**Hand-over note: desk-top humanoid robot for schools**

The customer makes small drive components and housings on its own lines, with its own toolroom. It now wants a finished product: a small walking, talking humanoid for lessons with children from eight up. It prefers parts that repeat in large numbers and can also be sold as spares. Volume is 30,000 robots a year.

**What it does**
- It has 14 powered axes, the number that the teaching software drives.
- The head turns 40° each way, nods and tilts. The body turns 35° each way on the legs. The arms rise 150° from hanging, and the elbows bend.
- It walks in small steps, sits with its legs out, and stands on one foot.
- An arm sweeps a quarter turn in 0.4 s.
- A hand carries a 10 g prop, such as a card.
- It sees faces, listens, speaks and shows expressions.
- One control on the front switches it on and off and stops its movement.

**Limits**
- Standing: at most 280 mm high, 210 mm wide and 110 mm deep. Mass: at most 800 g.
- Supply: 3.85 V, as in the customer's approved battery file. It runs 1.5 h at an average of 8 W.
- Charging is by USB type C. The school's plugs have a grip of 12.35 x 6.5 mm.
- The software is tied to a computing module of 40.5 x 40.5 x 2.8 mm that gives off 1.8 W.

**How it is treated**
- It is used indoors, on dry desks.
- Children twist the limbs, powered or not, and pick the robot up by whatever sticks out. A forced joint must not break its drive.
- No cable may be exposed.
- A service desk must be able to change a worn battery with one screwdriver, without opening the rest of the robot.

The choice of processes and suppliers is open.

---

## Where the 14 axes go

The brief's gestures take eight axes: one at the waist, three in the neck, two shoulders and two elbows. Each leg gets three.

| Leg | Result |
|---|---|
| Hip pitch, knee, ankle pitch | Bends well, but cannot shift weight sideways |
| Hip roll, hip pitch, ankle pitch | Leans, but the standing foot tilts with the leg |
| **Hip pitch, ankle pitch, ankle roll** | Leans over a flat foot; no knee |

The legs stand 19 mm from the middle and the sole pad reaches 15 mm inward. The body must therefore move at least 4 mm sideways before one foot carries it. Only the third leg does that with its sole flat. It is one rigid link, 37 mm from hip to ankle.

## What the joints must hold

I budget 714 g: head 140, torso 284, arms 35 each, the rest below. These are estimates until parts are weighed.

| Case | Torque per joint |
|---|---|
| Ankle roll, one foot | 0.71 kg x 9.81 x 0.019 m = 0.13 N m |
| Ankle pitch, one foot, weight at the toe | 0.71 x 9.81 x 0.041 = 0.29 N m |
| Hips, upper body held level | 0.49 x 9.81 x 0.076 / 2 = 0.18 N m |
| Shoulder, arm level with prop | 0.035 x 9.81 x 0.04 + 0.01 x 9.81 x 0.075 = 0.02 N m |

The target is 0.14 N m lasting and 0.3 N m peak. Waist and neck need less than the legs.

## One servo, made 420,000 times a year

A common 9 g hobby servo is about 23 mm tall and wants 4.8 V. It would swell the 19 mm forearm to about 26 mm, and the supply is 3.85 V. Several sizes of our own would split the volume. One size for all 14 axes suits the customer's lines and, with a plug on each, its sale of spares: 24.6 x 12.6 x 16 mm.

- **Motor and gears.** An 8 mm coreless motor gives 0.77 mN m at stall and 40,000 rpm free. Four spur stages give 66/9 x 50/10 x 48/12 x 38/10 = 557. At 70 per cent efficiency that is 0.3 N m, and 431°/s free.
- **Gear materials.** The last mesh carries 0.3 / 0.00475 = 63 N, and 0.45 / 0.00475 = 95 N when a joint is forced, on teeth of module 0.25, which needs hardened steel. The first carries about 1.1 N, so its wheel is acetal, for quiet.
- **Overload.** A tolerance ring inside the output gear slips at 0.45 N m, or about 6 N at a fingertip 75 mm from the shoulder's axis. The angle magnet sits on the output shaft, so position survives a slip.
- **Case.** Two zinc castings hold the gear axes; each has its axis holes finished in one jig. A nylon cover closes the board side.

## Keeping side loads off the servo

On an overhung output, the one-foot moment would act between the servo's own bearings, 6.6 mm apart: 0.13 / 0.0066 = 20 N, partly on a 1.4 mm tail. A fork spreads it. At the hip the bearings are 27.6 mm apart, which gives 4.7 N.

Hips, ankles, elbows and the upper neck axes therefore have a driven side and a hollow idler opposite. In the limbs, the idlers' 4.6 mm bores pass the leads with their plugs. Each hip idler is also a spool: its head is caught in the leg and its groove in the pelvis, so that spreading the legs does not draw one off its pivot.

Shoulders, waist and neck yaw have no second cheek. Each shoulder hub runs in a closed barrel of the torso frames. The neck has a 27 mm flange in a grooved ring. Tabs on the waist collar hold down the torso's floor. These axes have moulded stops about 5° past their range, so their leads cannot wind up while the stops hold.

## Fitting the electronics and the cell

Two moulded frames clamp four servos and two speakers in the torso. The motion board sits in front, the main board with the computing module behind. Behind the module, only 4.8 mm remains between heat spreader and rear shell, too little for a 16 mm cell. Deepening the whole torso would bury the cell, so it goes in a backpack with its own four screws.

A fall onto something hard could crush the cell there and start a fire. From a 0.75 m desk, 0.71 x 9.81 x 0.75 = 5.2 J arrive, or about 1 kN on average if the robot stops within 5 mm. The backpack's 1.6 mm wall alone would bend through the 2.2 mm of foam behind the cell at some 50 N. A guard of glass-filled nylon is therefore taped into the backpack: a 4 mm plate behind the cell, with flanges beside it that end 0.5 mm off the torso. Over its 42 mm span the plate bends 1000 x 42³ / (48 x 6000 x 224) = 1.1 mm. It is of plastic because the antennas sit beside it. With the deeper backpack it costs about 14 g and 4 mm.

The module's heat crosses a 20 mm square pad, squeezed to 1.5 mm: 1.8 W x 0.0015 / (3 x 0.0004) = 2.3 K. A black aluminium plate spreads it, with four wings behind the side grilles.

All motors together draw 14 x 0.9 = 12.6 A at stall. The power lead has three cores for each pole, and every branch has a resetting fuse. I estimate 2.5 V at the furthest servo with everything stalled, against the 2.3 V that its electronics need; so thin a margin must be measured, and the leads thickened if it is missing. The main board has its own converter, so it stays up while the motors pull the cell down.

The head carries the camera, two round eye displays, four microphones, a touch electrode and a mouth lamp. Their signals reach the torso by one harness through a curved slot in the neck.

## Materials and processes

| Pieces | Material | Process and what it asks |
|---|---|---|
| Outer shells, pelvis, ankle forks, neck | PC-ABS | Injection moulding; walls mostly 1.2 to 1.6 mm, 0.6° draft on ribs and bosses |
| Torso and head frames, gimbal, shoulder hubs, servo covers, cell guard | PA6-GF30 | Injection moulding; stiff seats for servos and bearings |
| Hands, soles, caps, ears, knee pads | ABS | Injection moulding; caps and ears painted |
| Button, bezel, light guide, eye lenses | PC | Injection moulding; clear or diffusing, dark for the bezel |
| Idler bushes, hip idlers, first wheel | Acetal | Injection moulding; idlers run dry against the shells, the wheel is greased |
| Servo cases, output hubs | Zinc | Die casting; the cases' bores finished afterwards |
| Steel gears, output shaft | 42CrMo4 | Metal injection moulding, hardening; selected faces ground |
| Heat spreader | Aluminium | Stamping, black anodising |
| Pads, screw plugs | Foam, rubber, silicone | Die cutting |

At 30,000 robots a year every shell earns a mould. Motors, dowel pins, tolerance rings, magnets, cell, camera, displays, speakers and screws are bought.

## Building it with the leads in reach

1. Build the servos, then the legs, feet and arms as groups.
2. Slide the legs down the pelvis prong's slots and close the pelvis over them.
3. Lay hips, arms, neck and speakers into the front frame. Close the rear frame with one screw.
4. Plug the motion board while it lies open. Add the chest, then the main board.
5. Hold the rear shell 40 mm off to plug the antennas, and then the backpack for its power leads. Close each.
6. Add the head frame, harness and head board, then the face, the back of the head and the ears.

A battery change undoes four backpack screws and a plug.

## Against the brief

| Target | Verdict |
|---|---|
| 14 axes | Met |
| 280 x 210 x 110 mm | Met: about 245 x 185 x 94 |
| 800 g | To be weighed; the budget is 714 g |
| Head 40°, waist 35°, arm 150° | Met: 45°, 40°, 170° |
| Nod, tilt, elbows | Met one at a time: ±20°, ±15°, 95° inward; nod and tilt together reach less, and the controller must keep to that |
| Sitting with legs out | Hips reach 90° forward; balance to be tested |
| Quarter turn in 0.4 s | Not shown yet: 0.23 s at 400°/s leaves 0.17 s for starting and stopping, which must be worked out with the rotor's inertia |
| Walking, one foot | To be tested: 0.13 N m against 0.14 lasting, which the motor's heat must still confirm. Missed with the weight at the toe on a low cell: that needs 0.29, but the peak of 0.3 at 3.7 V falls to 0.28 at 3.5 V, so the gait must keep the weight nearer the ankle |
| 10 g prop | Torque met; grip to be tested. The hand is rigid, and its bare slot, about 4 mm wide, would hold a card loosely. A 5 mm foam pad on the thumb therefore presses the card against the fingers: 65 mm² x 0.005 N/mm² x 2 faces x 0.4 = 0.26 N, against the prop's 0.1 N. It leaves less room for thick props, about 2 mm |
| Seeing, hearing, speech, expressions | Hardware in place; to be tested |
| Front control | Stopping and waking met: holding the chest button cuts motor power, and a press wakes the system. Switching off by the button depends on software and is to be tested |
| 1.5 h at 8 W | To be tested: 4.06 Ah x 3.85 V / 8 W = 1.95 h before losses |
| 3.85 V supply, computing module | Met for the voltage and the module's 40.5 x 40.5 x 2.8 mm. Its cooling is open: 2.3 K is for the pad alone, and the rise from plate to room must be worked out with motors and charger warm |
| USB plug | To be tested with the school's plugs: the 13 x 7.2 mm pocket leaves only 0.3 mm a side |
| Forced joints | Slip at 0.45 N m; to be tested. Missed at the moulded stops |
| Lifting by any part | To be tested; 7 N static |
| No exposed cable | To be tested: all leads run inside, but the gap at the front of the neck needs a finger test with the head tipped |
| Battery change | Met: one cover, four screws |

Weak spots, of which I accept only the sink marks; the others stay open:
- The last gear mesh would pit if it ran at rated torque for long, so the software must limit one-foot poses. For how long is to be worked out from the contact stress.
- The clutch does not protect a moulded stop that a child forces. Once it breaks, the leads can wind up. Before release a child's twist must be measured and the stops of shoulders, waist and neck sized for it, which the model that follows does not have yet; thicker ones may use up the spare range.
- The joints have no brakes and may yield without power, and the button is no emergency stop. The customer must be asked whether a stop may let the robot drop; if not, the controller has to bring it to a safe pose before the power goes.
- Ribs that are thicker at their roots than the forearm's 1.2 mm wall may leave sink marks.
- Getting up from the floor and a fall off the desk are not proven. A fall could still crush the lithium cell and start a fire: the sum for its guard takes the average force, but a springy stop peaks at about twice that and would bend the plate 2.3 mm, through the 2.2 mm of foam. The sum also leaves out how far the torso's shell gives under the flanges, which cross its antenna windows, and from above only the wall, foam and the guard's edges protect the cell. Before release the plate must grow to 5 mm and the backpack by 1 mm, which cuts the bend to 2.3 x (4/5)³ = 1.2 mm, and the guard must be proven by drops from desk height with a charged cell.

design.py (build123d, millimetres) builds the pieces and their assembly, and ends with product, the parts list, where each made piece names the folder of its shop programs. Its other words: bodies: what moves as one, the first standing still; joins: how the copies of a body hold; joints: a tree, each at 0 in the pose drawn; stops: copies that meet at the end of a range; couples: gears, screws, belts and cables; followers: pushed along until they touch; cables: drawn only; order: each copy with the way it comes from, and how far; show: about six seconds of the product at work; bends: pressed aside as the other moves; yearly: how many are made in a year; spec: the ratings, loads, sizes and flows of such a product; drives: what moves each axis; tools: tool points with their payload; balances: it walks, flies, swims or balances. Part 1 of 4:

FILE: design.py
"""Desk-top humanoid with 14 axes: moulded shells round one size of geared servo, and a cell in the backpack."""
import math
from bisect import bisect
from functools import cache
from itertools import accumulate

from build123d import *


# ---------------------------------------------------------------- skeleton
# The robot faces -y, and its left side is +x.
ROLL_Z, ANKLE_Z, HIP_Z, WAIST_Z, SHOULDER_Z, NECK_Z = 10.5, 39, 76, 97, 148, 190
LEG_X, SHOULDER_X, UPPER_ARM = 19, 40, 36
SPLAY, SKEW, SWING, FLEX = 33, 35, 12, 6  # the arm's fixed bend, the turn of its elbow toward the front, and the angles of shoulder and elbow as it stands
WALL, LIMB_WALL, RIB = 1.6, 1.2, 1.1
DRAFT, GAP, SEAT_PLAY, BOND = 0.6, 0.4, 0.1, 0.04  # draft; room between moving shells; play round a servo; bond line
SCREW_D, PILOT_D, CLEAR_D, BOSS_D, WELL_D, WELL_TUBE = 2.0, 1.6, 2.3, 3.9, 4.3, 6.4  # thread-forming shell screws
BOARD_THICK, BOARD_HOLE = 1.0, 2.2
VESTIGE = 0.1  # room for what is left of a gate
GRIP, LEAD_IN, PLUG_WAY = 0.04, 0.3, 4.6  # a cradle's squeeze on each side of its servo; chamfer of what is pushed in
WAIST_TURN, NECK_TURN, SHOULDER_RANGE, OVERRUN = 40, 45, (-40 - SWING, 170 - SWING), 5  # the moulded stops lie so far past the ranges
CUT, KEEP = Mode.SUBTRACT, Mode.INTERSECT


# ---------------------------------------------------------------- features
def sin(angle):
    return math.sin(math.radians(angle))


def cos(angle):
    return math.cos(math.radians(angle))


def tan(angle):
    return math.tan(math.radians(angle))


def sketch_plane(on):
    """The plane that a feature is drawn on, and the sign of its heights: "x" has (y, z), "y" has (x, z), "z" has (x, y)."""
    return {"x": (Plane.YZ, 1), "y": (Plane.XZ, -1), "z": (Plane.XY, 1)}[on] if isinstance(on, str) else (on, 1)


def block(x0, x1, y0, y1, z0, z1):
    return Solid.make_box(abs(x1 - x0), abs(y1 - y0), abs(z1 - z0), Plane((min(x0, x1), min(y0, y1), min(z0, z1))))


def post(d, start, end, at=(0, 0), draft=0.0, on="z"):
    """A round post, d across at its start, that narrows by its draft toward its end."""
    plane, sign = sketch_plane(on)
    base, height = Plane(plane.from_local_coords((*at, sign * start)), plane.x_dir, plane.z_dir * math.copysign(1, sign * (end - start))), abs(end - start)
    return Solid.make_cone(d / 2, d / 2 - height * tan(draft), height, base) if draft else Solid.make_cylinder(d / 2, height, base)


def outline(corners, z=0.0, inset=0.0):
    """A closed wire through corners (x, y, radius), listed counter-clockwise, with every side moved in by inset."""
    spots, edges, ends = [Vector(c[0], c[1], z) for c in corners], [], []
    for k, spot in enumerate(spots):
        before, after = (spot - spots[k - 1]).normalized(), (spots[(k + 1) % len(spots)] - spot).normalized()
        turn = math.atan2(before.cross(after).Z, before.dot(after))
        inward, hand = Vector(-before.Y - after.Y, before.X + after.X).normalized(), math.copysign(1, turn)
        spot += inward * (inset / math.cos(turn / 2))
        if len(corners[k]) > 2 and corners[k][2]:
            radius = max(corners[k][2] - hand * inset, 0.15)
            leg, rise = radius * math.tan(abs(turn) / 2), radius * (1 / math.cos(turn / 2) - 1)
            ends.append((spot - before * leg, spot + inward * hand * rise, spot + after * leg))
        else:
            ends.append((spot, None, spot))
    for (start, middle, end), following in zip(ends, ends[1:] + ends[:1]):
        if middle is not None:
            edges.append(Edge.make_three_point_arc(start, middle, end))
        edges.append(Edge.make_line(end, following[0]))
    return Wire(edges)


def oblong(x0, x1, y0, y1, radius=0.0):
    (x0, x1), (y0, y1) = sorted((x0, x1)), sorted((y0, y1))
    return [(x, y, radius) for x, y in ((x0, y0), (x1, y0), (x1, y1), (x0, y1))]


def symmetric(corners):
    """The corners of an outline's +x half, from the bottom up, and their images."""
    return [*corners, *((-c[0], *c[1:]) for c in reversed(corners) if c[0])]


def both(*spots):
    return [(side * x, *rest) for x, *rest in spots for side in (1, -1)]


def hexagon(flats):
    return [(flats / 2 / cos(30) * cos(a), flats / 2 / cos(30) * sin(a)) for a in range(0, 360, 60)]


def prism(corners, start, end, draft=0.0, inset=0.0, on="z", edge=0.0):
    """An outline drawn from start to end. It narrows by its draft on the way, and edge rounds its end."""
    plane, sign = sketch_plane(on)
    start, end = sign * start, sign * end
    if draft:
        solid = Solid.make_loft([outline(corners, start, inset), outline(corners, end, inset + abs(end - start) * tan(draft))], ruled=True)
    else:
        solid = Solid.extrude(Face(outline(corners, start, inset)), (0, 0, end - start))
    if edge:
        solid = solid.fillet(edge, solid.edges().group_by(Axis.Z)[-1 if end > start else 0])
    return solid.moved(plane.location)


def turned(profile, on="z"):
    """A profile of (radius, height, corner radius), counter-clockwise, turned about the plane's normal."""
    return Solid.revolve(Face(outline(profile)).moved(Plane.XZ.location), 360, Axis.Z).moved(sketch_plane(on)[0].location)


def dome(radius, rim, apex, base, on="z"):
    """A disc from base to rim, crowned to apex by part of a sphere."""
    sphere = (radius**2 + (apex - rim) ** 2) / (2 * (apex - rim))
    crown = Edge.make_three_point_arc((radius, 0, rim), (radius / 2, 0, apex - sphere + math.sqrt(sphere**2 - radius**2 / 4)), (0, 0, apex))
    sides = Wire.make_polygon([(0, 0, apex), (0, 0, base), (radius, 0, base), (radius, 0, rim)], close=False)
    return Solid.revolve(Face(Wire([crown, *sides.edges()])), 360, Axis.Z).moved(sketch_plane(on)[0].location)


def sector(inner, outer, start, end, middle, half, on="z", flare=0.0):
    """Part of a ring, half an angle to each side of its middle. It widens by the angle flare toward its start."""
    more = abs(end - start) * tan(flare)
    section = Face(outline([(inner - more, start), (outer + more, start), (outer, end), (inner, end)])).moved(Plane.XZ.location)
    return Solid.revolve(section, 2 * half, Axis.Z).rotate(Axis.Z, middle - half).moved(sketch_plane(on)[0].location)


def rib(a, b, root, tip, on="z", thick=RIB):
    """A straight rib from a to b, thick at its tip."""
    way = (Vector(*b) - Vector(*a)).normalized()
    half = Vector(-way.Y, way.X) * thick / 2
    return prism([tuple(p)[:2] for p in (Vector(*a) - half, Vector(*b) - half, Vector(*b) + half, Vector(*a) + half)], tip, root, -DRAFT, on=on)


def blend(corner, ways, radius, start, end, on="y", back=(0.5, 0.5)):
    """The round in an inside corner. It reaches from the corner along both ways (1 or -1), and by back into the two walls."""
    (u, v), (a, b) = corner, ways
    filler = prism(oblong(u - a * back[0], u + a * radius, v - b * back[1], v + b * radius), start, end, on=on)
    return filler.cut(post(2 * radius, start, end, (u + a * radius, v + b * radius), on=on))


def bosses(spots, root, tip, on="z", d=BOSS_D):
    return [post(d, tip, root, at, -DRAFT, on) for at in spots]


def pilots(spots, root, tip, on="z", depth=5.8):
    return [post(PILOT_D + depth * tan(DRAFT), tip, tip + math.copysign(depth, root - tip), at, DRAFT, on) for at in spots]


def wells(spots, outside, seat, end, on="z"):
    """Counterbores from outside down to the heads' seat, and the clearance holes from there to the end."""
    return [hole for at in spots for hole in (post(WELL_D, seat, outside, at, -DRAFT, on), post(CLEAR_D, seat, end, at, on=on))]


def collars(spots, tip, toward, on="z", boss=BOSS_D, d=WELL_TUBE):
    """Rims on the tips of screw tubes. Each takes the boss that it meets, and so sets one shell on the other."""
    return [post(d, tip, tip + toward, at, DRAFT, on).cut(post(boss + SEAT_PLAY, tip, tip + toward, at, -8, on)) for at in spots]


def within(shapes, bound):
    return [solid for shape in shapes for solid in shape.intersect(bound).solids()]


def other_hand(piece):
    return mirror(piece, about=Plane.YZ)


# ---------------------------------------------------------------- sculpted skins
def spaced(points, count):
    """count points at even steps along a run of points, each a list whose first three numbers give its place."""
    run = [0, *accumulate(math.dist(a[:3], b[:3]) for a, b in zip(points, points[1:]))]
    found = [(min(bisect(run, s := run[-1] * k / (count - 1)), len(run) - 1), s) for k in range(count)]
    return [[a + (b - a) * (s - run[i - 1]) / (run[i] - run[i - 1]) for a, b in zip(points[i - 1], points[i])] for i, s in found]


@cache
def half_round(fullness, count):
    """Half of a unit outline from +x to -x; a fullness of 2 is a circle, 6 nearly a square."""
    rays = [(cos(a), sin(a)) for a in range(181)]
    return spaced([[x / (size := (abs(x) ** fullness + abs(y) ** fullness) ** (1 / fullness)), y / size, 0] for x, y in rays], count)


@cache
def skin(rows, side=0, inside=0.0, taper=1.0):
    """A smooth solid along z, guided by rows (z, x0, x1, y0, y1, fullness in front, fullness behind if it differs), with its surface moved in by inside.
    side -1 or 1 gives the half on that side of y = 0, which narrows by taper as its draft; side 0 gives all of it."""
    levels, steps, past = 26, 25, 0.6
    for _ in range(4):
        rows = [rows[0], *([a + (b - a) * t for a, b in zip(p, q)] for p, q in zip(rows, rows[1:]) for t in (0.25, 0.75)), rows[-1]]
    rings = []
    for z, x0, x1, y0, y1, *fullness in rows[:-1:2] + rows[-1:]:
        arc, x, half = half_round(round(fullness[-1 if side > 0 else 0], 2), steps), (x0 + x1) / 2, (x1 - x0) / 2
        if side:
            rings.append([Vector(x + side * half * u, side * (((y1 if side > 0 else -y0) + past) * v - past), z) for u, v, _ in arc])
        else:
            rings.append([Vector(x + way * half * u, (y0 + y1) / 2 + way * (y1 - y0) / 2 * v, z) for way in (1, -1) for u, v, _ in arc[:-1]])
    low, high, meridians = rows[0][0] + inside, rows[-1][0] - inside, []
    for j in range(len(rings[0])):
        before, after = (max(j - 1, 0), min(j + 1, steps - 1)) if side else (j - 1, (j + 1) % len(rings[0]))
        line = []
        for i, ring in enumerate(rings):
            outward = (ring[after] - ring[before]).cross(rings[min(i + 1, len(rings) - 1)][j] - rings[max(i - 1, 0)][j]).normalized()
            line.append(list(ring[j] - outward * inside))
        first = max([0, *(i for i, p in enumerate(line) if p[2] <= low)])
        last = min([len(line) - 1, *(i for i, p in enumerate(line) if p[2] >= high)])
        line = line[first:last + 1]
        for end, near, level in ((0, 1, low), (-1, -2, high)):
            share = min((level - line[near][2]) / (line[end][2] - line[near][2]), 1)
            line[end] = [*(b + (a - b) * max(share, 0.01) for a, b in zip(line[end][:2], line[near][:2])), level]
        meridians.append(spaced(line, levels))
    if not side:
        return Solid.make_loft([Wire([Edge.make_spline([Vector(*p) for p in ring], periodic=True, parameters=list(range(len(ring) + 1)))]) for ring in zip(*meridians)])
    middle, height, width = (rows[0][0] + rows[-1][0]) / 2, (rows[-1][0] - rows[0][0]) / 2 - inside, max(r[2] - r[1] for r in rows) / 2
    wires = []
    for ring in zip(*meridians):
        ring = [(x, -side * past if k in (0, steps - 1) else y, z) for k, (x, y, z) in enumerate(ring)]
        ring = [Vector(x * (1 - side * y * tan(taper) / width), y, z - side * y * tan(taper) * ((z - middle) / height) ** 9) for x, y, z in ring]
        wires.append(Wire([Edge.make_spline(ring, parameters=list(range(steps))), Edge.make_line(ring[-1], ring[0])]))
    return Solid.make_loft(wires).cut(block(-200, 200, 0, -side * 5, -200, 200)).solid()


def centred(*rows):
    """Rows (z, half width, front, rear, fullness) of a body that is the same left and right."""
    return tuple((z, -half, half, -front, *rest) for z, half, front, *rest in rows)


# ---------------------------------------------------------------- servo
# One size for all 14 axes. Its output axis is z, the top of its case z = 0, and its motor lies toward +x. All of it
CASE_BACK, CASE_FRONT, CASE_HALF, CASE_HEIGHT, CASE_CORNER, CASE_WALL = -6.8, 17.8, 6.3, 16.0, 1.8, 0.9
CASE = oblong(CASE_BACK, CASE_FRONT, -CASE_HALF, CASE_HALF, CASE_CORNER)
DECK_TOP, DECK_UNDER, CASE_FLOOR = -7.0, -7.9, -12.6
CASE_SCREWS = [(CASE_BACK + CASE_CORNER, CASE_HALF - CASE_CORNER), (CASE_FRONT - CASE_CORNER, CASE_CORNER - CASE_HALF)]
CASE_SCREW_D, CASE_SCREW_LENGTH, CASE_SCREW_SEAT = 1.2, 10, -14.6
CASE_ROOM = [(-5.5, -5.4, 1.0), (14.2, -5.4, 0.4), (14.2, -2.8, 1.6), (16.9, -2.8, 0.4), (16.9, 5.4, 0.9), (-2.4, 5.4, 0.4), (-5.5, 2.2, 0.4)]
# Stages from the motor on: module, teeth of the pinion, teeth of the wheel, underside and top of the wheel.
STAGES = [(0.15, 9, 66, -6.8, -6.1), (0.2, 10, 50, -5.85, -5.05), (0.2, 12, 48, -4.75, -3.55), (0.25, 10, 38, -3.3, -1.1)]
SHIFT, BACKLASH = 0.35, 0.03
# Each axis has three thrust faces, so its gears float 0.12 in all, and wheels that overlap stay 0.13 apart at the least.
THRUST, NOSE = 0.04, 0.15  # play at a thrust face; height of the round nose that a pinion ends in
PINION_ENDS = {1: STAGES[2][3] - THRUST, 2: STAGES[3][3] - THRUST, 3: -CASE_WALL - THRUST}
WHEEL_GATE, OUTPUT_GATE, GATE_SINK = (1.8, (0, 3.3)), (1.0, (0, 3.7)), 0.2  # diameter and place of the recess that sinks a gate, and its depth
CENTRES = [module * (pinion + wheel) / 2 for module, pinion, wheel, *_ in STAGES]
PIN_X, MOTOR_X = CENTRES[1], CENTRES[1] + CENTRES[0]
RATIOS = [wheel / pinion for _, pinion, wheel, *_ in STAGES]
PIN_D, PIN_SEAT_D, PIN_LENGTH, PIN_TOP, TAIL_D, TAIL_END = 1, 0.985, 8, -0.1, 1.4, -10.0
RUN, GEAR_RUN, SLIP = 0.04, 0.04, 0.05  # play of a ground journal, of a sintered gear on its axle, and of a sliding fit; all are greased for life
CASE_PEGS = [(1.9, (-4.5, -4.4)), (1.7, (16, 4.5))]  # they set the upper case on the middle one
OUTPUT_D, OUTPUT_TOP, OUTPUT_SEAT, CENTRE_SEAT = 4.6, 2.6, 0.6, 3.4
SPLINE_D, SPLINE_ROOT, SPLINE_TEETH = 4.5, 3.8, 15
ZINC_GRIP, PLASTIC_GRIP = 0.04, 0.02  # a socket is so much smaller than the serration, so that no output has free turn
ZINC_TEETH = 3  # the flanks wedge a socket open, so one of zinc grips on so many teeth only
CENTRE_SCREW_D, CENTRE_SCREW_LENGTH, TAP_DEPTH = 2, 4, 4
CLUTCH_BORE, CLUTCH_D, CLUTCH_GRIP, CLUTCH_WIDTH, CLUTCH_LEAD = 5.0, 5.6, 0.06, 1.6, 0.2
CLUTCH_FLANGE_D, CLUTCH_SEAT, THRUST_RING_D = 6.8, STAGES[3][3] + 0.4, 6.2  # ring and gear stand on the shaft's flange, under a ring in the upper case
MOTOR_D, MOTOR_LENGTH, MOTOR_SHAFT, MOTOR_SPIGOT = 8.0, 8.0, 0.8, 2.8  # the spigot centres the motor in a reamed hole
MAGNET_D, MAGNET_HEIGHT = 4.0, 1.5
SERVO_BOARD_END, SERVO_BOARD_THICK, BOARD_POSTS = 7.0, 0.8, (-2, 5)
SERVO_BOARD = [(-5.4, -5.3, 1.0), (SERVO_BOARD_END, -5.3, 0.5), (SERVO_BOARD_END, 5.3, 0.5), (-2.35, 5.3, 0.5), (-5.4, 2.15, 0.5)]
LEAD_HOLE_D, LEAD_NOTCH, LEAD_PADS_X, MOTOR_PADS = 3.2, 1.3, -3.2, (5.8, 2.4)


def gear(module, teeth, shift, z0, z1, phase):
    """An involute spur gear of 20 degrees, with the middle of one tooth at the angle phase."""
    pitch = module * teeth / 2
    base, tip, root = pitch * cos(20), pitch + module * (1 + shift - 0.1 * (shift > 0)), pitch - module * (1.25 - shift)
    involute = lambda angle: math.tan(angle) - angle
    half = lambda r: (module * (math.pi / 2 + 2 * shift * tan(20)) - BACKLASH / 2) / (2 * pitch) + involute(math.radians(20)) - involute(math.acos(min(base / r, 1)))
    edges, foot = [], max(base, root)
    for k in range(teeth):
        middle = math.radians(phase + 360 * k / teeth)
        spot = lambda r, way, turn=0.0: Vector(r * math.cos(middle + turn + way * half(r)), r * math.sin(middle + turn + way * half(r)), z0)
        edges += [Edge.make_three_point_arc(spot(root, -1), spot((foot + tip) / 2, -1), spot(tip, -1)), Edge.make_line(spot(tip, -1), spot(tip, 1)),
                  Edge.make_three_point_arc(spot(tip, 1), spot((foot + tip) / 2, 1), spot(root, 1)), Edge.make_line(spot(root, 1), spot(root, -1, 2 * math.pi / teeth))]
    return Solid.extrude(Face(Wire(edges)), (0, 0, z1 - z0))


def wheel_of(stage, toward):
    module, _, teeth, under, top = STAGES[stage]
    return gear(module, teeth, -SHIFT, under, top, toward + 180 / teeth)


def pinion_of(stage, toward, z0):
    module, teeth, _, _, top = STAGES[stage]
    if stage not in PINION_ENDS:
        return gear(module, teeth, SHIFT, z0, top + 0.1, toward)
    end = PINION_ENDS[stage]
    return gear(module, teeth, SHIFT, z0, end - NOSE, toward).fuse(post(module * (teeth - 2), end - NOSE, end))


def gate_recess(gate, face, way=1):
    d, at = gate
    return post(d, face, face + way * GATE_SINK, at)


def spline(z0, z1, play=0.0):
    """The output's serration, with one tooth on +x."""
    tooth = ((SPLINE_ROOT, -0.37), (SPLINE_D, -0.12), (SPLINE_D, 0.12), (SPLINE_ROOT, 0.37))
    corners = [(d / 2 * cos(360 * (k + share) / SPLINE_TEETH), d / 2 * sin(360 * (k + share) / SPLINE_TEETH)) for k in range(SPLINE_TEETH) for d, share in tooth]
    return prism(corners, z0, z1, inset=-play / 2)


def socket(on, well=3.0, grip=PLASTIC_GRIP):
    """What the output of the servo on that plane needs: its tight serrated socket with a lead-in, and hole and well for the centre screw that draws it home."""
    holes = [spline(0, OUTPUT_TOP, -grip), post(SPLINE_D + 0.2, OUTPUT_SEAT, OUTPUT_SEAT + 0.5, draft=45)]
    holes += [post(CLEAR_D - 0.1, OUTPUT_TOP, CENTRE_SEAT), post(WELL_D, CENTRE_SEAT, CENTRE_SEAT + well, draft=-DRAFT)] if well else []
    return [hole.moved(on.location) for hole in holes]


def make_servo_upper_case():
    with BuildPart() as case:
        add(prism(CASE, DECK_TOP, 0, DRAFT))
        add(prism(CASE_ROOM, DECK_TOP, -CASE_WALL, DRAFT), mode=CUT)
        add([post(OUTPUT_D + 2.4, 0, OUTPUT_SEAT - 0.1), post(THRUST_RING_D, -CASE_WALL, STAGES[3][4] + THRUST)])
        add([post(OUTPUT_D, DECK_TOP, OUTPUT_SEAT), post(PIN_D, -CASE_WALL, 0, (PIN_X, 0))], mode=CUT)
        add([post(0.8 * CASE_SCREW_D + 0.04, DECK_TOP, -3.6, at) for at in CASE_SCREWS], mode=CUT)
    return case.part


def make_servo_middle_case():
    """Its walls and two stubs set the board under the magnet, and the board is bonded to four posts.
    A pilot through the deck holds the second gear until the output shaft pushes it out."""
    with BuildPart() as case:
        add(prism(CASE, DECK_TOP, CASE_FLOOR, DRAFT))
        add(prism(CASE_ROOM, CASE_FLOOR, DECK_UNDER, DRAFT), mode=CUT)
        add([post(MOTOR_D + 1.8, DECK_UNDER, DECK_UNDER - 2.5, (MOTOR_X, 0), DRAFT), post(PIN_D + 1.8, DECK_UNDER, PIN_TOP - PIN_LENGTH, (PIN_X, 0))])
        add([post(d, DECK_TOP, DECK_TOP + 0.8, at, 2) for d, at in CASE_PEGS])
        add(post(4.4, DECK_TOP, STAGES[1][3] - THRUST, draft=DRAFT).cut(block(0, 3, -3, 3, DECK_TOP, 0)))  # the second gear's thrust face
        add(post(PIN_D + 1.4, DECK_TOP, STAGES[0][3] - THRUST, (PIN_X, 0)))  # the first pinion's
        add([prism(oblong(x, x + 0.9, y * 4.5, y * 5.5), CASE_FLOOR + SERVO_BOARD_THICK, DECK_UNDER, -DRAFT) for x in BOARD_POSTS for y in (-1, 1)])
        add([prism(oblong(SERVO_BOARD_END + SEAT_PLAY, SERVO_BOARD_END + 1, y * 4.1, y * 5.5), CASE_FLOOR, DECK_UNDER, -DRAFT) for y in (-1, 1)])
        add([post(MOTOR_D + SEAT_PLAY, DECK_UNDER, CASE_FLOOR, (MOTOR_X, 0), -DRAFT), post(MOTOR_SPIGOT, DECK_TOP, DECK_UNDER, (MOTOR_X, 0))], mode=CUT)
        add([post(TAIL_D, 0, DECK_UNDER), post(PIN_SEAT_D, 0, PIN_TOP - PIN_LENGTH, (PIN_X, 0))], mode=CUT)
        add([post(CASE_SCREW_D + 0.15, DECK_TOP, CASE_FLOOR, at, -DRAFT) for at in CASE_SCREWS], mode=CUT)
    return case.part


def case_screw_reliefs(grow=0.0):
    """The corners are stepped down for the screws' heads."""
    return [prism(oblong(x - math.copysign(1.25, x), x + math.copysign(4, x), y - math.copysign(1.25, y), y + math.copysign(4, y), 1.2), CASE_SCREW_SEAT + grow, -CASE_HEIGHT - 1, inset=-grow) for x, y in CASE_SCREWS]


def make_servo_lower_case():
    floor = CASE_WALL - CASE_HEIGHT
    with BuildPart() as case:
        add(prism(CASE, CASE_FLOOR, -CASE_HEIGHT, DRAFT, inset=0.06))
        add(prism(CASE_ROOM, CASE_FLOOR, floor, DRAFT), mode=CUT)
        add([block(x, x + 0.9, y * 4.7, y * 5.5, CASE_FLOOR - SEAT_PLAY, floor) for x in BOARD_POSTS for y in (-1, 1)])
        add([post(LEAD_HOLE_D, floor, -CASE_HEIGHT), post(MOTOR_D + 0.2, floor, -CASE_HEIGHT, (MOTOR_X, 0)), block(CASE_BACK - 1, -5, -LEAD_NOTCH, LEAD_NOTCH, CASE_FLOOR, CASE_FLOOR - 1.8)], mode=CUT)
        add([post(CASE_SCREW_D + 0.15, CASE_FLOOR, -CASE_HEIGHT, at) for at in CASE_SCREWS], mode=CUT)
        add(case_screw_reliefs(), mode=CUT)
    return case.part


def make_motor():
    with BuildPart() as can:
        add([post(MOTOR_D, DECK_UNDER, DECK_UNDER - MOTOR_LENGTH), post(MOTOR_SPIGOT - 0.01, DECK_UNDER, DECK_UNDER + 0.5)])
        add(post(MOTOR_SHAFT + SLIP, DECK_TOP, DECK_UNDER - 5), mode=CUT)
    return can.part


def make_motor_pinion():
    with BuildPart() as rotor:
        add(pinion_of(0, 180, DECK_TOP - 0.3))
        add(post(MOTOR_SHAFT, DECK_TOP - 0.3, DECK_UNDER - 4.9))
    return rotor.part


def compound_gear(stage, wheel_toward, pinion_toward, axle):
    with BuildPart() as gears:
        add(wheel_of(stage, wheel_toward))
        add(pinion_of(stage + 1, pinion_toward, STAGES[stage][4]))
        add([post(axle + GEAR_RUN, DECK_TOP, 0), gate_recess(WHEEL_GATE, STAGES[stage][3])], mode=CUT)
    return gears.part


def make_first_wheel():
    """Acetal, for a quiet first stage. It is pressed onto the teeth of its steel pinion, which key it."""
    module, teeth = STAGES[1][:2]
    with BuildPart() as wheel:
        add(wheel_of(0, 0))
        add(gear(module, teeth, SHIFT - 0.1, DECK_TOP, 0, 180), mode=CUT)
        add(gate_recess(WHEEL_GATE, STAGES[0][3]), mode=CUT)
    return wheel.part


def make_first_pinion():
    with BuildPart() as pinion:
        add(pinion_of(1, 180, STAGES[0][3]))
        add(post(PIN_D + GEAR_RUN, DECK_TOP, 0), mode=CUT)
    return pinion.part


def make_second_gear():
    return compound_gear(1, 0, 0, TAIL_D - RUN)


def make_third_gear():
    return compound_gear(2, 180, 180, PIN_D)


def make_output_gear():
    """A counterbore takes the shaft's flange, and a cone leads the bore over the clutch ring."""
    under, top = STAGES[3][3:]
    with BuildPart() as wheel:
        add(wheel_of(3, 0))
        add([post(CLUTCH_D, under, top), post(CLUTCH_FLANGE_D + SEAT_PLAY, under, CLUTCH_SEAT), post(CLUTCH_D + 2 * CLUTCH_LEAD, CLUTCH_SEAT, CLUTCH_SEAT + 2 * CLUTCH_LEAD, draft=30)], mode=CUT)
        add(gate_recess(OUTPUT_GATE, top, -1), mode=CUT)
    return wheel.part


def make_clutch_ring():
    """A spring ring that is squeezed between shaft and gear."""
    with BuildPart() as ring:
        add(post(CLUTCH_D + CLUTCH_GRIP, CLUTCH_SEAT, CLUTCH_SEAT + CLUTCH_WIDTH))
        add(post(CLUTCH_BORE - CLUTCH_GRIP, CLUTCH_SEAT, CLUTCH_SEAT + CLUTCH_WIDTH), mode=CUT)
    return ring.part


def shaft_profile():
    """Radius and height along the output shaft's ground faces: tail, flange, the clutch's land with its lead-in, and journal."""
    (under, top), tail, flange, land, journal = STAGES[3][3:], (TAIL_D - RUN) / 2, CLUTCH_FLANGE_D / 2, CLUTCH_BORE / 2, (OUTPUT_D - RUN) / 2
    return [(tail - LEAD_IN, TAIL_END), (tail, TAIL_END + LEAD_IN), (tail, under), (flange, under), (flange, CLUTCH_SEAT), (land, CLUTCH_SEAT), (land, CLUTCH_SEAT + CLUTCH_WIDTH), (journal, top), (journal, OUTPUT_SEAT)]


def make_output_shaft():
    with BuildPart() as shaft:
        add([turned([(0, TAIL_END), *shaft_profile(), (0, OUTPUT_SEAT)]), spline(OUTPUT_SEAT, OUTPUT_TOP)])
        add([post(CENTRE_SCREW_D, OUTPUT_TOP, OUTPUT_TOP - TAP_DEPTH), post(PILOT_D, OUTPUT_TOP, OUTPUT_TOP - TAP_DEPTH - 0.7)], mode=CUT)
    return shaft.part


def make_magnet():
    with BuildPart() as ring:
        add(post(MAGNET_D, TAIL_END, TAIL_END + MAGNET_HEIGHT))
        add(post(TAIL_D, TAIL_END, TAIL_END + MAGNET_HEIGHT), mode=CUT)
    return ring.part


def board(corners, thickness, holes=()):
    with BuildPart() as plate:
        add(prism(corners, 0, thickness))
        if holes:
            add([post(BOARD_HOLE, 0, thickness, at) for at in holes], mode=CUT)
    return plate.part


def make_servo_board():
    return board(SERVO_BOARD, SERVO_BOARD_THICK)


def screw(d, length):
    """A pan-head screw that forms its own thread."""
    with BuildPart() as part:
        add(turned([(0, -length), (0.1 * d, -length), (d / 2, 0.8 * d - length), (d / 2, 0), (0.95 * d, 0), (0.95 * d, 0.48 * d), (0.65 * d, 0.83 * d), (0, 0.83 * d)]))
    return part.part


def make_centre_screw():
    with BuildPart() as part:
        add(turned([(0, -CENTRE_SCREW_LENGTH), (CENTRE_SCREW_D / 2, -CENTRE_SCREW_LENGTH), (CENTRE_SCREW_D / 2, 0), (2, 0), (2, 0.7), (1.2, 1.6), (0, 1.6)]))
    return part.part


def make_gear_pin():
    with BuildPart() as pin:
        add(post(PIN_D, 0, PIN_LENGTH))
        chamfer(pin.edges().filter_by(GeomType.CIRCLE), 0.1)
    return pin.part


# ---------------------------------------------------------------- pivots
# A fork takes the drive through a hub on one cheek and runs on a hollow idler on the other
LINK_FACE = 2.7  # from a servo's top to the outside of its link
HUB_D, HUB_FLATS, HUB_CHEEK, HUB_END = 7.2, 8.0, LINK_FACE + GAP, 5.4
BUSH_D, BUSH_BORE, BUSH_HALF, FLANGE_D, BUSH_FLANGE = 6.4, PLUG_WAY, 1.5, 8, 0.3
IDLER_PIN_LENGTH, IDLER_PIN_HEAD = 4.1, 0.6
HUB_GRIP, BUSH_GRIP, JOURNAL_PLAY = 0.04, 0.06, 0.22


def make_output_hub():
    """Between its gripping teeth the socket has play, so that the centre screw can draw it home."""
    reliefs = [sector(1, HUB_D / 2, 0, OUTPUT_TOP, 360 * (k + 0.5) / ZINC_TEETH, 180 / ZINC_TEETH - 180 / SPLINE_TEETH) for k in range(ZINC_TEETH)]
    with BuildPart() as hub:
        add(prism(hexagon(HUB_FLATS + HUB_GRIP), HUB_CHEEK, HUB_END))
        chamfer(hub.edges().filter_by(Axis.Z, reverse=True), LEAD_IN)
        add([post(HUB_D, OUTPUT_SEAT + LEAD_IN, HUB_CHEEK), post(HUB_D, OUTPUT_SEAT + LEAD_IN, OUTPUT_SEAT, draft=45)])
        add(socket(Plane.XY, grip=ZINC_GRIP), mode=CUT)
        add(within(reliefs, spline(0, OUTPUT_TOP, SLIP)), mode=CUT)
    return hub.part


def make_idler_bush():
    """Its cheek's inner face is z = 0, and the link lies toward -z. The flange is shut in between the two, and takes the side thrust."""
    bore, journal, seat, flange = BUSH_BORE / 2, BUSH_D / 2, (BUSH_D + BUSH_GRIP) / 2, FLANGE_D / 2
    with BuildPart() as bush:
        add(turned([(bore, -BUSH_HALF), (journal - 0.3, -BUSH_HALF), (journal, 0.3 - BUSH_HALF), (journal, -BUSH_FLANGE), (flange, -BUSH_FLANGE), (flange, 0),
                    (seat, 0), (seat, BUSH_HALF - 0.3), (seat - 0.3, BUSH_HALF), (bore, BUSH_HALF)]))
    return bush.part


def make_idler_pin():
    """For forks of one piece, where the idler goes in last. Its head is bonded to the cheek's outer face, z = 0."""
    bore, journal, head, taper = BUSH_BORE / 2, (BUSH_D - 0.02) / 2, FLANGE_D / 2, IDLER_PIN_LENGTH * tan(DRAFT)
    with BuildPart() as pin:
        add(turned([(bore + taper, -IDLER_PIN_LENGTH), (journal - 0.25, -IDLER_PIN_LENGTH), (journal - taper, 0.3 - IDLER_PIN_LENGTH), (journal, 0), (head, 0), (head, IDLER_PIN_HEAD),
                    (bore + 0.4, IDLER_PIN_HEAD), (bore, IDLER_PIN_HEAD - 0.4)]))
    return pin.part


def servo_cradle(on, toward, reach):
    """A pocket that opens toward the servo's "+z" or "-z". It has the case's own taper, and squeezes its sides."""
    floor, end = (-CASE_HEIGHT - SEAT_PLAY, reach) if toward == "+z" else (SEAT_PLAY, -CASE_HEIGHT - reach)
    half = CASE_HALF - GRIP - abs(floor - DECK_TOP) * tan(DRAFT)
    return prism(oblong(CASE_BACK - SEAT_PLAY / 2, CASE_FRONT + SEAT_PLAY / 2, -half, half), floor, end, -DRAFT, on=on)


def servo_room(on, toward=None, reach=0.0):
    """A servo's pocket. One that opens toward the servo's "+z" or "-z" runs on with draft, reach beyond the case."""
    if not toward:
        return prism(oblong(CASE_BACK, CASE_FRONT, -CASE_HALF, CASE_HALF), -CASE_HEIGHT - SEAT_PLAY, SEAT_PLAY, inset=-SEAT_PLAY, on=on)
    start, end = (-CASE_HEIGHT - SEAT_PLAY, reach) if toward == "+z" else (SEAT_PLAY, -CASE_HEIGHT - reach)
    return prism(oblong(CASE_BACK, CASE_FRONT, -CASE_HALF, CASE_HALF), start, end, -DRAFT, -SEAT_PLAY / 2, on)


# ---------------------------------------------------------------- head
# Origin: where the pitch and roll axes cross. The shells part at y = 0. The back of the head
SKULL = centred((-17, 12, 14, 13, 2.3, 2.3), (-16.6, 18, 22.5, 20, 2.3, 2.3), (-13.2, 24.5, 29.5, 26.5, 2.3, 2.3), (-7, 29, 33.5, 32, 2.4, 2.3), (1, 30.5, 33.6, 36.5, 2.6, 2.3), (11, 31, 32, 38.5, 2.7, 2.3),
                (24, 31.5, 32, 37.5, 2.6, 2.3), (33, 30, 30, 34, 2.4, 2.3), (41, 25.5, 24.5, 28, 2.3, 2.3), (47, 18.5, 16.5, 20, 2.2, 2.2), (50.3, 9, 7.5, 10, 2.1, 2.1), (50.8, 2.5, 2, 2.5, 2, 2))
FRINGE = centred((24, 23, 29, 20, 2.6, 2), (28.5, 27.5, 34, 22, 2.9, 2), (33, 31, 33.3, 24, 2.9, 2), (38, 32, 30, 24, 2.6, 2), (40.5, 31, 28, 23, 2.6, 2), (45, 26.5, 22, 19, 2.6, 2), (48.5, 21, 15, 13, 2.6, 2), (49.5, 12, 9, 8, 2.6, 2))
CREST = centred((19.5, 12, 29, 24, 3, 3), (22.5, 13.5, 34.5, 27, 3.2, 3), (27, 15, 36, 29, 4, 3), (33, 15.5, 35.3, 30, 5, 3.3), (40, 16.3, 31.5, 28, 6, 3.8), (47, 16.8, 23, 23, 6, 4), (52.3, 16.8, 13, 15, 5, 4), (54.6, 12, 7, 7, 3.5, 3.3), (55, 3.5, 2, 2, 2.5, 2.5))
CREST_FOOT = centred((22.5, 12, 28, 23, 3, 3), (25, 15, 33.3, 26, 3.4, 3), (29, 17.5, 34.8, 28, 4, 3), (34, 18.6, 33.6, 29, 4.6, 3.3), (40, 19.2, 30, 27, 5, 3.8), (46, 19.2, 22.6, 22, 5, 4), (50, 18.8, 14.5, 15.5, 4.6, 4), (51.8, 14, 8, 8, 3.5, 3.3), (52.2, 4, 2, 2, 2.5, 2.5))
HAIRLINE = symmetric([(9, 21.6, 17), (15.3, 29.6, 3), (27, 28, 10), (40, 15), (40, 70)])
NECK_OPENING = symmetric([(17.4, -19.2, 15), (17.4, 19.2, 15)])
EYE_X, EYE_Y, EYE_Z, EYE_TURN = 15.7, -27.8, 12.7, 22
EYES = [Plane((side * EYE_X, EYE_Y, EYE_Z), (cos(EYE_TURN), side * sin(EYE_TURN), 0), (side * sin(EYE_TURN), -cos(EYE_TURN), 0)) for side in (1, -1)]
EYE_R, LENS_R, SCREEN_R, EYE_FLOOR, LENS_SEAT, EYE_BACK = 9.7, 8.8, 8.1, -0.9, -0.4, -2.2  # the screen fills the ring
DISPLAY_D, DISPLAY_THICK = 19, 1.6
MOUTH_Z = -5.3
MOUTH = oblong(-4.8, 4.8, MOUTH_Z - 1.6, MOUTH_Z + 1.6, 1.5)
CAMERA_TILT = 16
CAMERA = Plane((0, -34.8, 32.4), (1, 0, 0), (0, -cos(CAMERA_TILT), sin(CAMERA_TILT)))
SURROUND, WINDOW = symmetric([(6.3, -8.3, 5.8), (8, 8.3, 5.5)]), symmetric([(3.7, -5, 2.8), (4.5, 5, 2.4)])
SURROUND_BACK, WINDOW_SEAT, CAMERA_SIZE, APERTURE_D, MASK_THICK = -3.2, -2.0, 8.5, 4.5, 0.2
FRONT_MICS, REAR_MICS, MIC_D, MIC_SLOT, MIC_FRONT_Y, MIC_REAR_Y = both((19.3, 45.2)), both((15, 40)), 3.0, (2.5, 1.5), -8.5, 19.5
EAR_Y, EAR_Z, EAR_X, EAR_LEAN = 3, 9.5, 38.9, 5
EAR = Plane((EAR_X, EAR_Y, EAR_Z), (0, 1, 0), (cos(EAR_LEAN), 0, -sin(EAR_LEAN)))
EAR_TRIM = [(-8, -9.5, 8), (-0.6, -7.5, 1), (-0.6, 27, 1.5), (-9, 32, 1.5), (-17, 27, 1.5), (-14, 20.5, 3), (-18.5, 13, 6), (-17.5, -2, 12)]
EAR_POD = [(-7, -15.5, 13), (9.5, -14.5, 13), (17, 0, 14), (8.5, 16.3, 13), (-7, 16.3, 11), (-16.5, 5, 5), (-15, -6, 12)]
EAR_INSERT_R, EAR_SPIGOT = 8.8, 9.0
# Inside the head
HEAD_FRAME_Y, HEAD_BOARD_Y = (-8.5, -10.3), -13.5
FACE_SCREWS, FACE_BOSS_Y, HELMET_SCREWS, HELMET_BOSS_Y = both((20, -1.8)), -17, both((20.5, 34)), -15
REAR_HEAD_SCREWS, REAR_HEAD_BOSS_Y = both((21.5, 3.8), (17, 27.5)), 8
HEAD_FRAME = symmetric([(24.5, -4.8, 3), (26, 12, 10), (24, 38, 4)])
HEAD_BOARD, HEAD_BOARD_SCREWS = symmetric([(3.2, -6.1, 1.5), (3.2, -2.4, 1), (8, -2.4, 1.5), (8, 4, 1), (14.5, 4, 1), (14.5, 28, 2)]), both((11, 24.5))
MOUTH_LAMP_Z = MOUTH_Z + 0.7  # behind the upper half of the light guide, so that the board's tongue stays clear of the neck
CLAMP_X, CLAMP_Z, CLAMP_GAP = 5.8, (-4.6, -0.6), 1.6  # two jaws on the head frame grip the harness, and the head board shuts them
HEAD_SOCKETS = {"harness": (0, 8.5), "camera": (0, 17), "left eye": (9.8, 17), "right eye": (-9.8, 17), "microphones": (0, 23.6), "touch": (-11, 9.5)}
PITCH_SERVO = Plane((CASE_HEIGHT / 2 - 0.7, 0, 0), (0, 0, 1), (1, 0, 0))
ROLL_SERVO = Plane((0, CASE_HALF + 1.3 + CASE_HEIGHT, 0), (0, 0, 1), (0, 1, 0))
GIMBAL_HALF, GIMBAL_FRONT, GIMBAL_REAR = PITCH_SERVO.origin.X + LINK_FACE, HEAD_FRAME_Y[0] + GAP, ROLL_SERVO.origin.Y + LINK_FACE
GIMBAL = symmetric([(GIMBAL_HALF, GIMBAL_FRONT, 1.5), (GIMBAL_HALF, CASE_HALF + 1.5, 1), (CASE_HALF + 1.5, CASE_HALF + 1.5, 0.5), (CASE_HALF + 1.5, GIMBAL_REAR, 1.5)])
GIMBAL_SCREWS, GIMBAL_TOP, GIMBAL_BOTTOM = both((10.3, 11.5), (10.3, 21.5)), CASE_FRONT + 1.3, CASE_BACK - 1.3
GIMBAL_FLANGE, GIMBAL_FLANGE_THICK = symmetric([(9.9, 6), (9.9, 8.3), (13, 8.3, 2.6), (13, 24, 2.6), (7, 26)]), 2.0
NECK_D, NECK_TOP, NECK_BOTTOM, NECK_CHEEK, NECK_CHEEK_R = 23, -13.6, -27.4, 2.6, 6.2
NECK_GATE_FLAT = 0.5  # the gate lies on a flat, clear of the groove
NECK_SCOOP = 1.6  # the rim is so much lower in front, where the nodding head and the harness come near it
YAW_Z, HARNESS_Y, HARNESS_SLOT = 158, 7.7, (4.6, 9.6)  # the slot passes the harness's plug, and lets the neck turn round the leads
# The neck's flange runs in a groove of the torso's frames, which takes the head's tilting moment. A lug on it meets the ends of the groove's upper lip.
NECK_FLANGE_R, NECK_FLANGE_THICK, NECK_FLANGE_TAPER, NECK_END_PLAY, NECK_LUG_HALF, NECK_LUG_HEIGHT = 13.5, 1.5, 0.04, 0.08, 1.5, 1.1
GROMMET_HOLES, GROMMET_D = [(PITCH_SERVO.origin.X + CASE_FLOOR - 0.9, 0), (0, ROLL_SERVO.origin.Y + CASE_FLOOR - 0.9)], PLUG_WAY


def hair(side, inside=0.0):
    return [skin(rows, side, inside) for rows in (SKULL, FRINGE, CREST_FOOT, CREST)]


def head_openings(grow=0.0):
    """The neck's opening, and the half holes that take the ears' spigots."""
    return [prism(NECK_OPENING, -20, -11, inset=-grow), *(post(EAR_SPIGOT + 0.2 + 2 * grow, x * 26, x * 34, (0, EAR_Z), on="x") for x in (1, -1))]


def eye_socket(eye, grow=0.0):
    flare = tan(EYE_TURN + 3)
    wall = [(SCREEN_R, EYE_BACK), (SCREEN_R + flare * (EYE_FLOOR - EYE_BACK), EYE_FLOOR - grow), (EYE_R + EYE_FLOOR * flare, EYE_FLOOR - grow), (EYE_R + 0.1, 0.2), (EYE_R + 3.6, 3.6)]
    return turned([(0, EYE_BACK), *((r + grow, z) for r, z in wall), (0, 3.6)], eye)


def hairline(inset=0.0):
    """All that lies above the hairline. It widens toward the front by the draft."""
    return prism(HAIRLINE, 1, -45, -DRAFT, 0.3 + inset, "y")


def make_face_shell():
    with BuildPart() as face:
        add(skin(SKULL, -1))
        add(skin(SKULL, -1, WALL), mode=CUT)
        for eye in EYES:
            add(within([post(2 * EYE_R + 2.4, 0, -40, (eye.origin.X, EYE_Z), -DRAFT, "y").intersect(post(40, EYE_BACK, 9, on=eye)).solid()], skin(SKULL, -1, WALL / 2)))
        add(within(bosses(FACE_SCREWS, -36, FACE_BOSS_Y, "y"), skin(SKULL, -1, WALL / 2)))
        add(hairline(-0.05), mode=CUT)
        add([eye_socket(eye) for eye in EYES], mode=CUT)
        add([prism(MOUTH, -28, -36, inset=-BOND, on="y"), *head_openings(), *pilots(FACE_SCREWS, -36, FACE_BOSS_Y, "y")], mode=CUT)
    return face.part


def mic_seats(spots, mouth, root):
    """Bores for the microphones, and their sound slots."""
    floor = mouth + math.copysign(1.5, root)
    slots = [prism(oblong(x - MIC_SLOT[0] / 2, x + MIC_SLOT[0] / 2, z - MIC_SLOT[1] / 2, z + MIC_SLOT[1] / 2, 0.6), floor, root, -DRAFT, on="y") for x, z in spots]
    return [*slots, *(post(MIC_D + 2 * BOND, mouth - math.copysign(3, root), floor, at, on="y") for at in spots)]


def surround_seat(play=0.0):
    return prism(SURROUND, SURROUND_BACK, 1.5, -CAMERA_TILT - 2, 1.1 - play)

def make_helmet():
    with BuildPart() as helmet:
        for body in hair(-1):
            add(body)
        add(hairline(0.05), mode=KEEP)
        skull, *bulges = hair(-1, WALL)
        for room in (skull, *within(bulges, hairline(1.3))):
            add(room, mode=CUT)
        add(within(bosses(HELMET_SCREWS, -36, HELMET_BOSS_Y, "y") + bosses(FRONT_MICS, -30, MIC_FRONT_Y, "y", MIC_D + 1.9), skin(FRINGE, -1, WALL / 2)))
        add([surround_seat(BOND).moved(CAMERA.location), *pilots(HELMET_SCREWS, -36, HELMET_BOSS_Y, "y"), *mic_seats(FRONT_MICS, MIC_FRONT_Y, -26)], mode=CUT)
    return helmet.part


def make_rear_head_shell():
    hub_y = ROLL_SERVO.origin.Y + HUB_CHEEK
    with BuildPart() as shell:
        for body in hair(1):
            add(body)
        for room in hair(1, WALL):
            add(room, mode=CUT)
        add(within([*bosses(REAR_HEAD_SCREWS, 42, REAR_HEAD_BOSS_Y, "y", WELL_TUBE), *bosses(REAR_MICS, 36, MIC_REAR_Y, "y", MIC_D + 1.9), *bosses([(0, 0)], 42, hub_y, "y", HUB_FLATS + 3.4)], skin(SKULL, 1, WALL / 2)))
        add(collars(REAR_HEAD_SCREWS, REAR_HEAD_BOSS_Y, -1, "y"))
        add([prism(hexagon(HUB_FLATS), HUB_CHEEK, HUB_END + 0.1, on=ROLL_SERVO), prism(hexagon(HUB_FLATS), HUB_CHEEK, HUB_CHEEK + LEAD_IN, 45, -LEAD_IN, ROLL_SERVO), post(HUB_FLATS - 1, hub_y, 33, draft=DRAFT, on="y")], mode=CUT)
        add([*wells(REAR_HEAD_SCREWS, 42, REAR_HEAD_BOSS_Y + 1.4, REAR_HEAD_BOSS_Y, "y"), *mic_seats(REAR_MICS, MIC_REAR_Y, 30), *head_openings()], mode=CUT)
    return shell.part


def ear_pod(inside=0.0):
    top = [(x * 0.62, y * 0.62, r * 0.62) for x, y, r in EAR_POD]
    levels = [outline(EAR_POD, -13, inside - 1.0), outline(EAR_POD, -2.9 - inside * 0.7, inside + 0.3), outline(top, -inside, inside * 0.4)]
    return Solid.make_loft(levels, ruled=True).moved(EAR.location)


@cache
def make_left_ear():
    with BuildPart() as ear:
        add(within([skin(SKULL, -1, -1.4)], prism(EAR_TRIM, 18, 40, on="x")))
        add(ear_pod())
        add(ear_pod(1.3), mode=CUT)
        add(within([post(2 * EAR_INSERT_R + 1.8, -2.1, -0.7, on=EAR)], ear_pod(0.5)))
        add(skin(SKULL, 1, -VESTIGE), mode=CUT)
        add(skin(SKULL, -1, -0.2), mode=CUT)
        add(within([post(EAR_SPIGOT, 29.4, 40, (0, EAR_Z), -DRAFT, "x")], post(40, -20, -1.5, on=EAR)))
        add([post(2 * (EAR_INSERT_R + VESTIGE), -1.1, 1, draft=-EAR_LEAN - 1, on=EAR), post(EAR_SPIGOT - 2.2, 29, 40, (0, EAR_Z), -DRAFT, "x")], mode=CUT)
        add(post(2 * EAR_INSERT_R, -0.6, 1, draft=-55, on=EAR), mode=CUT)
        add(skin(FRINGE, -1, -0.1), mode=CUT)
    return ear.part


def make_right_ear():
    return other_hand(make_left_ear())


def make_ear_insert():
    with BuildPart() as insert:
        add(dome(EAR_INSERT_R, -0.1, 0.3, BOND - 1.1))
    return insert.part


def make_eye_ring():
    foot = EYE_FLOOR + BOND
    with BuildPart() as ring:
        add(turned([(SCREEN_R, foot), (EYE_R + EYE_FLOOR * tan(EYE_TURN + 3) - BOND, foot), (EYE_R, 0.2), (EYE_R - 0.4, 0.5), (LENS_R - 0.3, 0.5), (LENS_R - 0.3, LENS_SEAT), (SCREEN_R, LENS_SEAT)]))
    return ring.part


def make_eye_lens():
    with BuildPart() as lens:
        add(dome(LENS_R - 0.3 - VESTIGE, 0.7, 1.3, LENS_SEAT + BOND))
    return lens.part


def make_eye_display():
    with BuildPart() as display:
        add(post(DISPLAY_D, EYE_BACK - BOND, EYE_BACK - BOND - DISPLAY_THICK))
    return display.part


def make_mouth_light_guide():
    with BuildPart() as guide:
        add(prism(MOUTH, -31, -33.3, on="y", edge=0.4))
        add(prism(MOUTH, -31, HEAD_BOARD_Y - 2.6, DRAFT, on="y"))
    return guide.part


def make_camera_surround():
    with BuildPart() as surround:
        add(within([surround_seat()], skin(CREST, -1, -0.2).moved(CAMERA.location.inverse())))
        add([block(side * (CAMERA_SIZE / 2 + BOND), side * (CAMERA_SIZE / 2 + 1.1), -1.5, 3.5, SURROUND_BACK, SURROUND_BACK - 2) for side in (1, -1)])
        add([prism(WINDOW, WINDOW_SEAT, WINDOW_SEAT + 1, inset=-VESTIGE), prism(WINDOW, WINDOW_SEAT + 1, 1, -48, -VESTIGE), post(APERTURE_D, WINDOW_SEAT, SURROUND_BACK)], mode=CUT)
    return surround.part


def make_camera_mask():
    """Black double-sided tape. It holds the clear window, and hides all behind it but the lens."""
    with BuildPart() as mask:
        add(prism(WINDOW, 0, MASK_THICK))
        add(post(APERTURE_D, 0, MASK_THICK), mode=CUT)
    return mask.part


def make_camera_window():
    with BuildPart() as window:
        add(prism(WINDOW, WINDOW_SEAT + MASK_THICK, WINDOW_SEAT + MASK_THICK + 1))
    return window.part


def make_camera():
    with BuildPart() as camera:
        add(block(-CAMERA_SIZE / 2, CAMERA_SIZE / 2, -CAMERA_SIZE / 2, CAMERA_SIZE / 2, SURROUND_BACK, SURROUND_BACK - 4.5))
        add(post(4.2, SURROUND_BACK, WINDOW_SEAT - 0.3))
    return camera.part


def make_microphone():
    with BuildPart() as capsule:
        add(post(MIC_D, 0, 1.5))
    return capsule.part


def make_touch_electrode():
    with BuildPart() as foil:
        add(within([skin(CREST, -1, WALL + BOND)], block(-9, 9, -2, -14, 44, 56)))
        add(skin(CREST, -1, WALL + 0.3), mode=CUT)
    return foil.part


def make_head_frame():
    rear, front = HEAD_FRAME_Y
    with BuildPart() as frame:
        add(prism(HEAD_FRAME, rear, front, on="y"))
        add(bosses(FACE_SCREWS, front, FACE_BOSS_Y, "y", WELL_TUBE) + bosses(HELMET_SCREWS, front, HELMET_BOSS_Y, "y", WELL_TUBE))
        add(collars(FACE_SCREWS, FACE_BOSS_Y, -1, "y") + collars(HELMET_SCREWS, HELMET_BOSS_Y, -1, "y"))
        add(bosses(HEAD_BOARD_SCREWS, front, HEAD_BOARD_Y, "y") + bosses(REAR_HEAD_SCREWS, rear, REAR_HEAD_BOSS_Y, "y"))
        add([rib((side * 21.5, 5), (side * 23.5, 30), rear, rear + 4, "y") for side in (1, -1)] + [rib((-16, 27.5), (16, 27.5), rear, rear + 3, "y")])
        add([rib(*((CLAMP_X + side * (CLAMP_GAP + RIB) / 2, z) for z in CLAMP_Z), front, HEAD_BOARD_Y + SEAT_PLAY, "y") for side in (1, -1)])
        add(wells(FACE_SCREWS, rear, FACE_BOSS_Y + 1.4, FACE_BOSS_Y, "y") + wells(HELMET_SCREWS, rear, HELMET_BOSS_Y + 1.4, HELMET_BOSS_Y, "y"), mode=CUT)
        add(pilots(HEAD_BOARD_SCREWS, rear, HEAD_BOARD_Y, "y") + pilots(REAR_HEAD_SCREWS, rear, REAR_HEAD_BOSS_Y, "y"), mode=CUT)
        add([post(BUSH_D, rear, front, on="y"), prism(oblong(-4.6, 4.6, 20.4, 26.6, 1), rear, front, on="y"), *(prism(oblong(side * 15, side * 19.5, 8, 21, 2), rear, front, on="y") for side in (1, -1))], mode=CUT)
    return frame.part


def make_head_board():
    return board(HEAD_BOARD, BOARD_THICK, HEAD_BOARD_SCREWS)


def gimbal_bearings(grow=0.0):
    hub, bush = HUB_D + JOURNAL_PLAY + grow, BUSH_D + JOURNAL_PLAY + grow
    return [*(post(hub, -1, LINK_FACE + 1, on=servo) for servo in (PITCH_SERVO, ROLL_SERVO)), post(bush, -GIMBAL_HALF - 1, -CASE_HALF, on="x"), post(bush, GIMBAL_FRONT - 1, -CASE_HALF + 1, on="y")]


def gimbal_half(end):
    """The cup that reaches from the axes to z = end, with a pocket for each servo."""
    floor = end - math.copysign(1.2, end)
    pitch_x, roll_y = PITCH_SERVO.origin.X, ROLL_SERVO.origin.Y
    with BuildPart() as cup:
        add([prism(GIMBAL, 0, end, DRAFT), prism(GIMBAL_FLANGE, 0, math.copysign(GIMBAL_FLANGE_THICK, end), DRAFT)])
        add(prism(oblong(pitch_x - CASE_HEIGHT, pitch_x, -CASE_HALF, CASE_HALF), floor, 0, -DRAFT, -SEAT_PLAY / 2), mode=CUT)
        add(prism(oblong(-CASE_HALF, CASE_HALF, roll_y - CASE_HEIGHT, roll_y), floor, 0, -DRAFT, -SEAT_PLAY / 2), mode=CUT)
        add(gimbal_bearings(), mode=CUT)
    return cup.part


def make_gimbal_top():
    with BuildPart() as top:
        add(gimbal_half(GIMBAL_TOP))
        add(bosses(GIMBAL_SCREWS, 1, 6.6) + [rib((math.copysign(7, x), y), (x, y), 1, 6) for x, y in GIMBAL_SCREWS])
        add(pilots(GIMBAL_SCREWS, 1, 0), mode=CUT)
    return top.part


def make_gimbal_bottom():
    with BuildPart() as bottom:
        add(gimbal_half(GIMBAL_BOTTOM))
        add([post(CLEAR_D, 0, -GIMBAL_FLANGE_THICK, at) for at in GIMBAL_SCREWS], mode=CUT)
        add([post(GROMMET_D, GIMBAL_BOTTOM, CASE_BACK, at) for at in GROMMET_HOLES], mode=CUT)
    return bottom.part


def make_grommet():
    """It grips the leads that flex with the neck, so that their solder joints take no pull. Its slit is drawn shut"""
    with BuildPart() as grommet:
        add([post(GROMMET_D + 0.2, 0, 1.1), post(GROMMET_D + 1.2, 0, -0.5)])
        add(post(1.9, -0.5, 1.1), mode=CUT)
    return grommet.part


YAW_SERVO = Plane((0, 0, YAW_Z - NECK_Z), (0, -1, 0), (0, 0, 1))


def neck_flange(bottom, play=0.0, rim_play=0.0):
    """The flange from the axis out, or with play its groove. Both faces taper toward the rim."""
    low, high, root, rim = bottom - play, bottom + NECK_FLANGE_THICK + play, NECK_D / 2, NECK_FLANGE_R + rim_play
    return turned([(0, low), (root, low), (rim, low + NECK_FLANGE_TAPER), (rim, high - NECK_FLANGE_TAPER), (root, high), (0, high)])


def make_neck():
    inner, outer = GIMBAL_HALF + GAP, GIMBAL_HALF + GAP + NECK_CHEEK
    cheek = symmetric([(NECK_CHEEK_R + 0.1, NECK_TOP), (NECK_CHEEK_R - 0.1, NECK_CHEEK_R, NECK_CHEEK_R - 0.2)])
    with BuildPart() as neck:
        add([neck_flange(NECK_BOTTOM), post(NECK_D, NECK_BOTTOM + NECK_FLANGE_THICK, NECK_TOP, draft=DRAFT)])
        add(block(NECK_D / 2 - 1, NECK_FLANGE_R - 0.2, -NECK_LUG_HALF, NECK_LUG_HALF, NECK_BOTTOM + 1, NECK_BOTTOM + NECK_FLANGE_THICK + NECK_LUG_HEIGHT))
        for side in (1, -1):
            foot = prism(oblong(side * 7.5, side * outer, -NECK_CHEEK_R - 0.1, NECK_CHEEK_R + 0.1), NECK_TOP, NECK_TOP - NECK_CHEEK)
            lean = prism(oblong(side * inner, side * 20, -20, 20), NECK_TOP, 10, DRAFT)
            add([foot, *within([prism(cheek, side * (inner - 1), side * outer, on="x")], lean)])
        add(post(NECK_D - 2 * WALL, NECK_TOP, NECK_BOTTOM + WALL, draft=DRAFT), mode=CUT)
        add(prism(oblong(-20, -NECK_CHEEK_R - 0.3, NECK_TOP - NECK_SCOOP, 0, 1), -20, 20, on="x"), mode=CUT)
        add(block(-5, 5, -20, NECK_GATE_FLAT - NECK_FLANGE_R, NECK_BOTTOM, NECK_BOTTOM + NECK_FLANGE_THICK), mode=CUT)
        add(post(HUB_D + 0.6, NECK_BOTTOM + 0.5, YAW_SERVO.origin.Z + OUTPUT_SEAT, draft=DRAFT))
        add([*socket(YAW_SERVO, 6), sector(*HARNESS_SLOT, NECK_BOTTOM, NECK_BOTTOM + WALL, 90, NECK_TURN + 2 * OVERRUN)], mode=CUT)
        add([prism(hexagon(HUB_FLATS), HUB_CHEEK - 1, HUB_END + 1, on=PITCH_SERVO), post(BUSH_D, 1 - inner, -outer, on="x")], mode=CUT)
    return neck.part
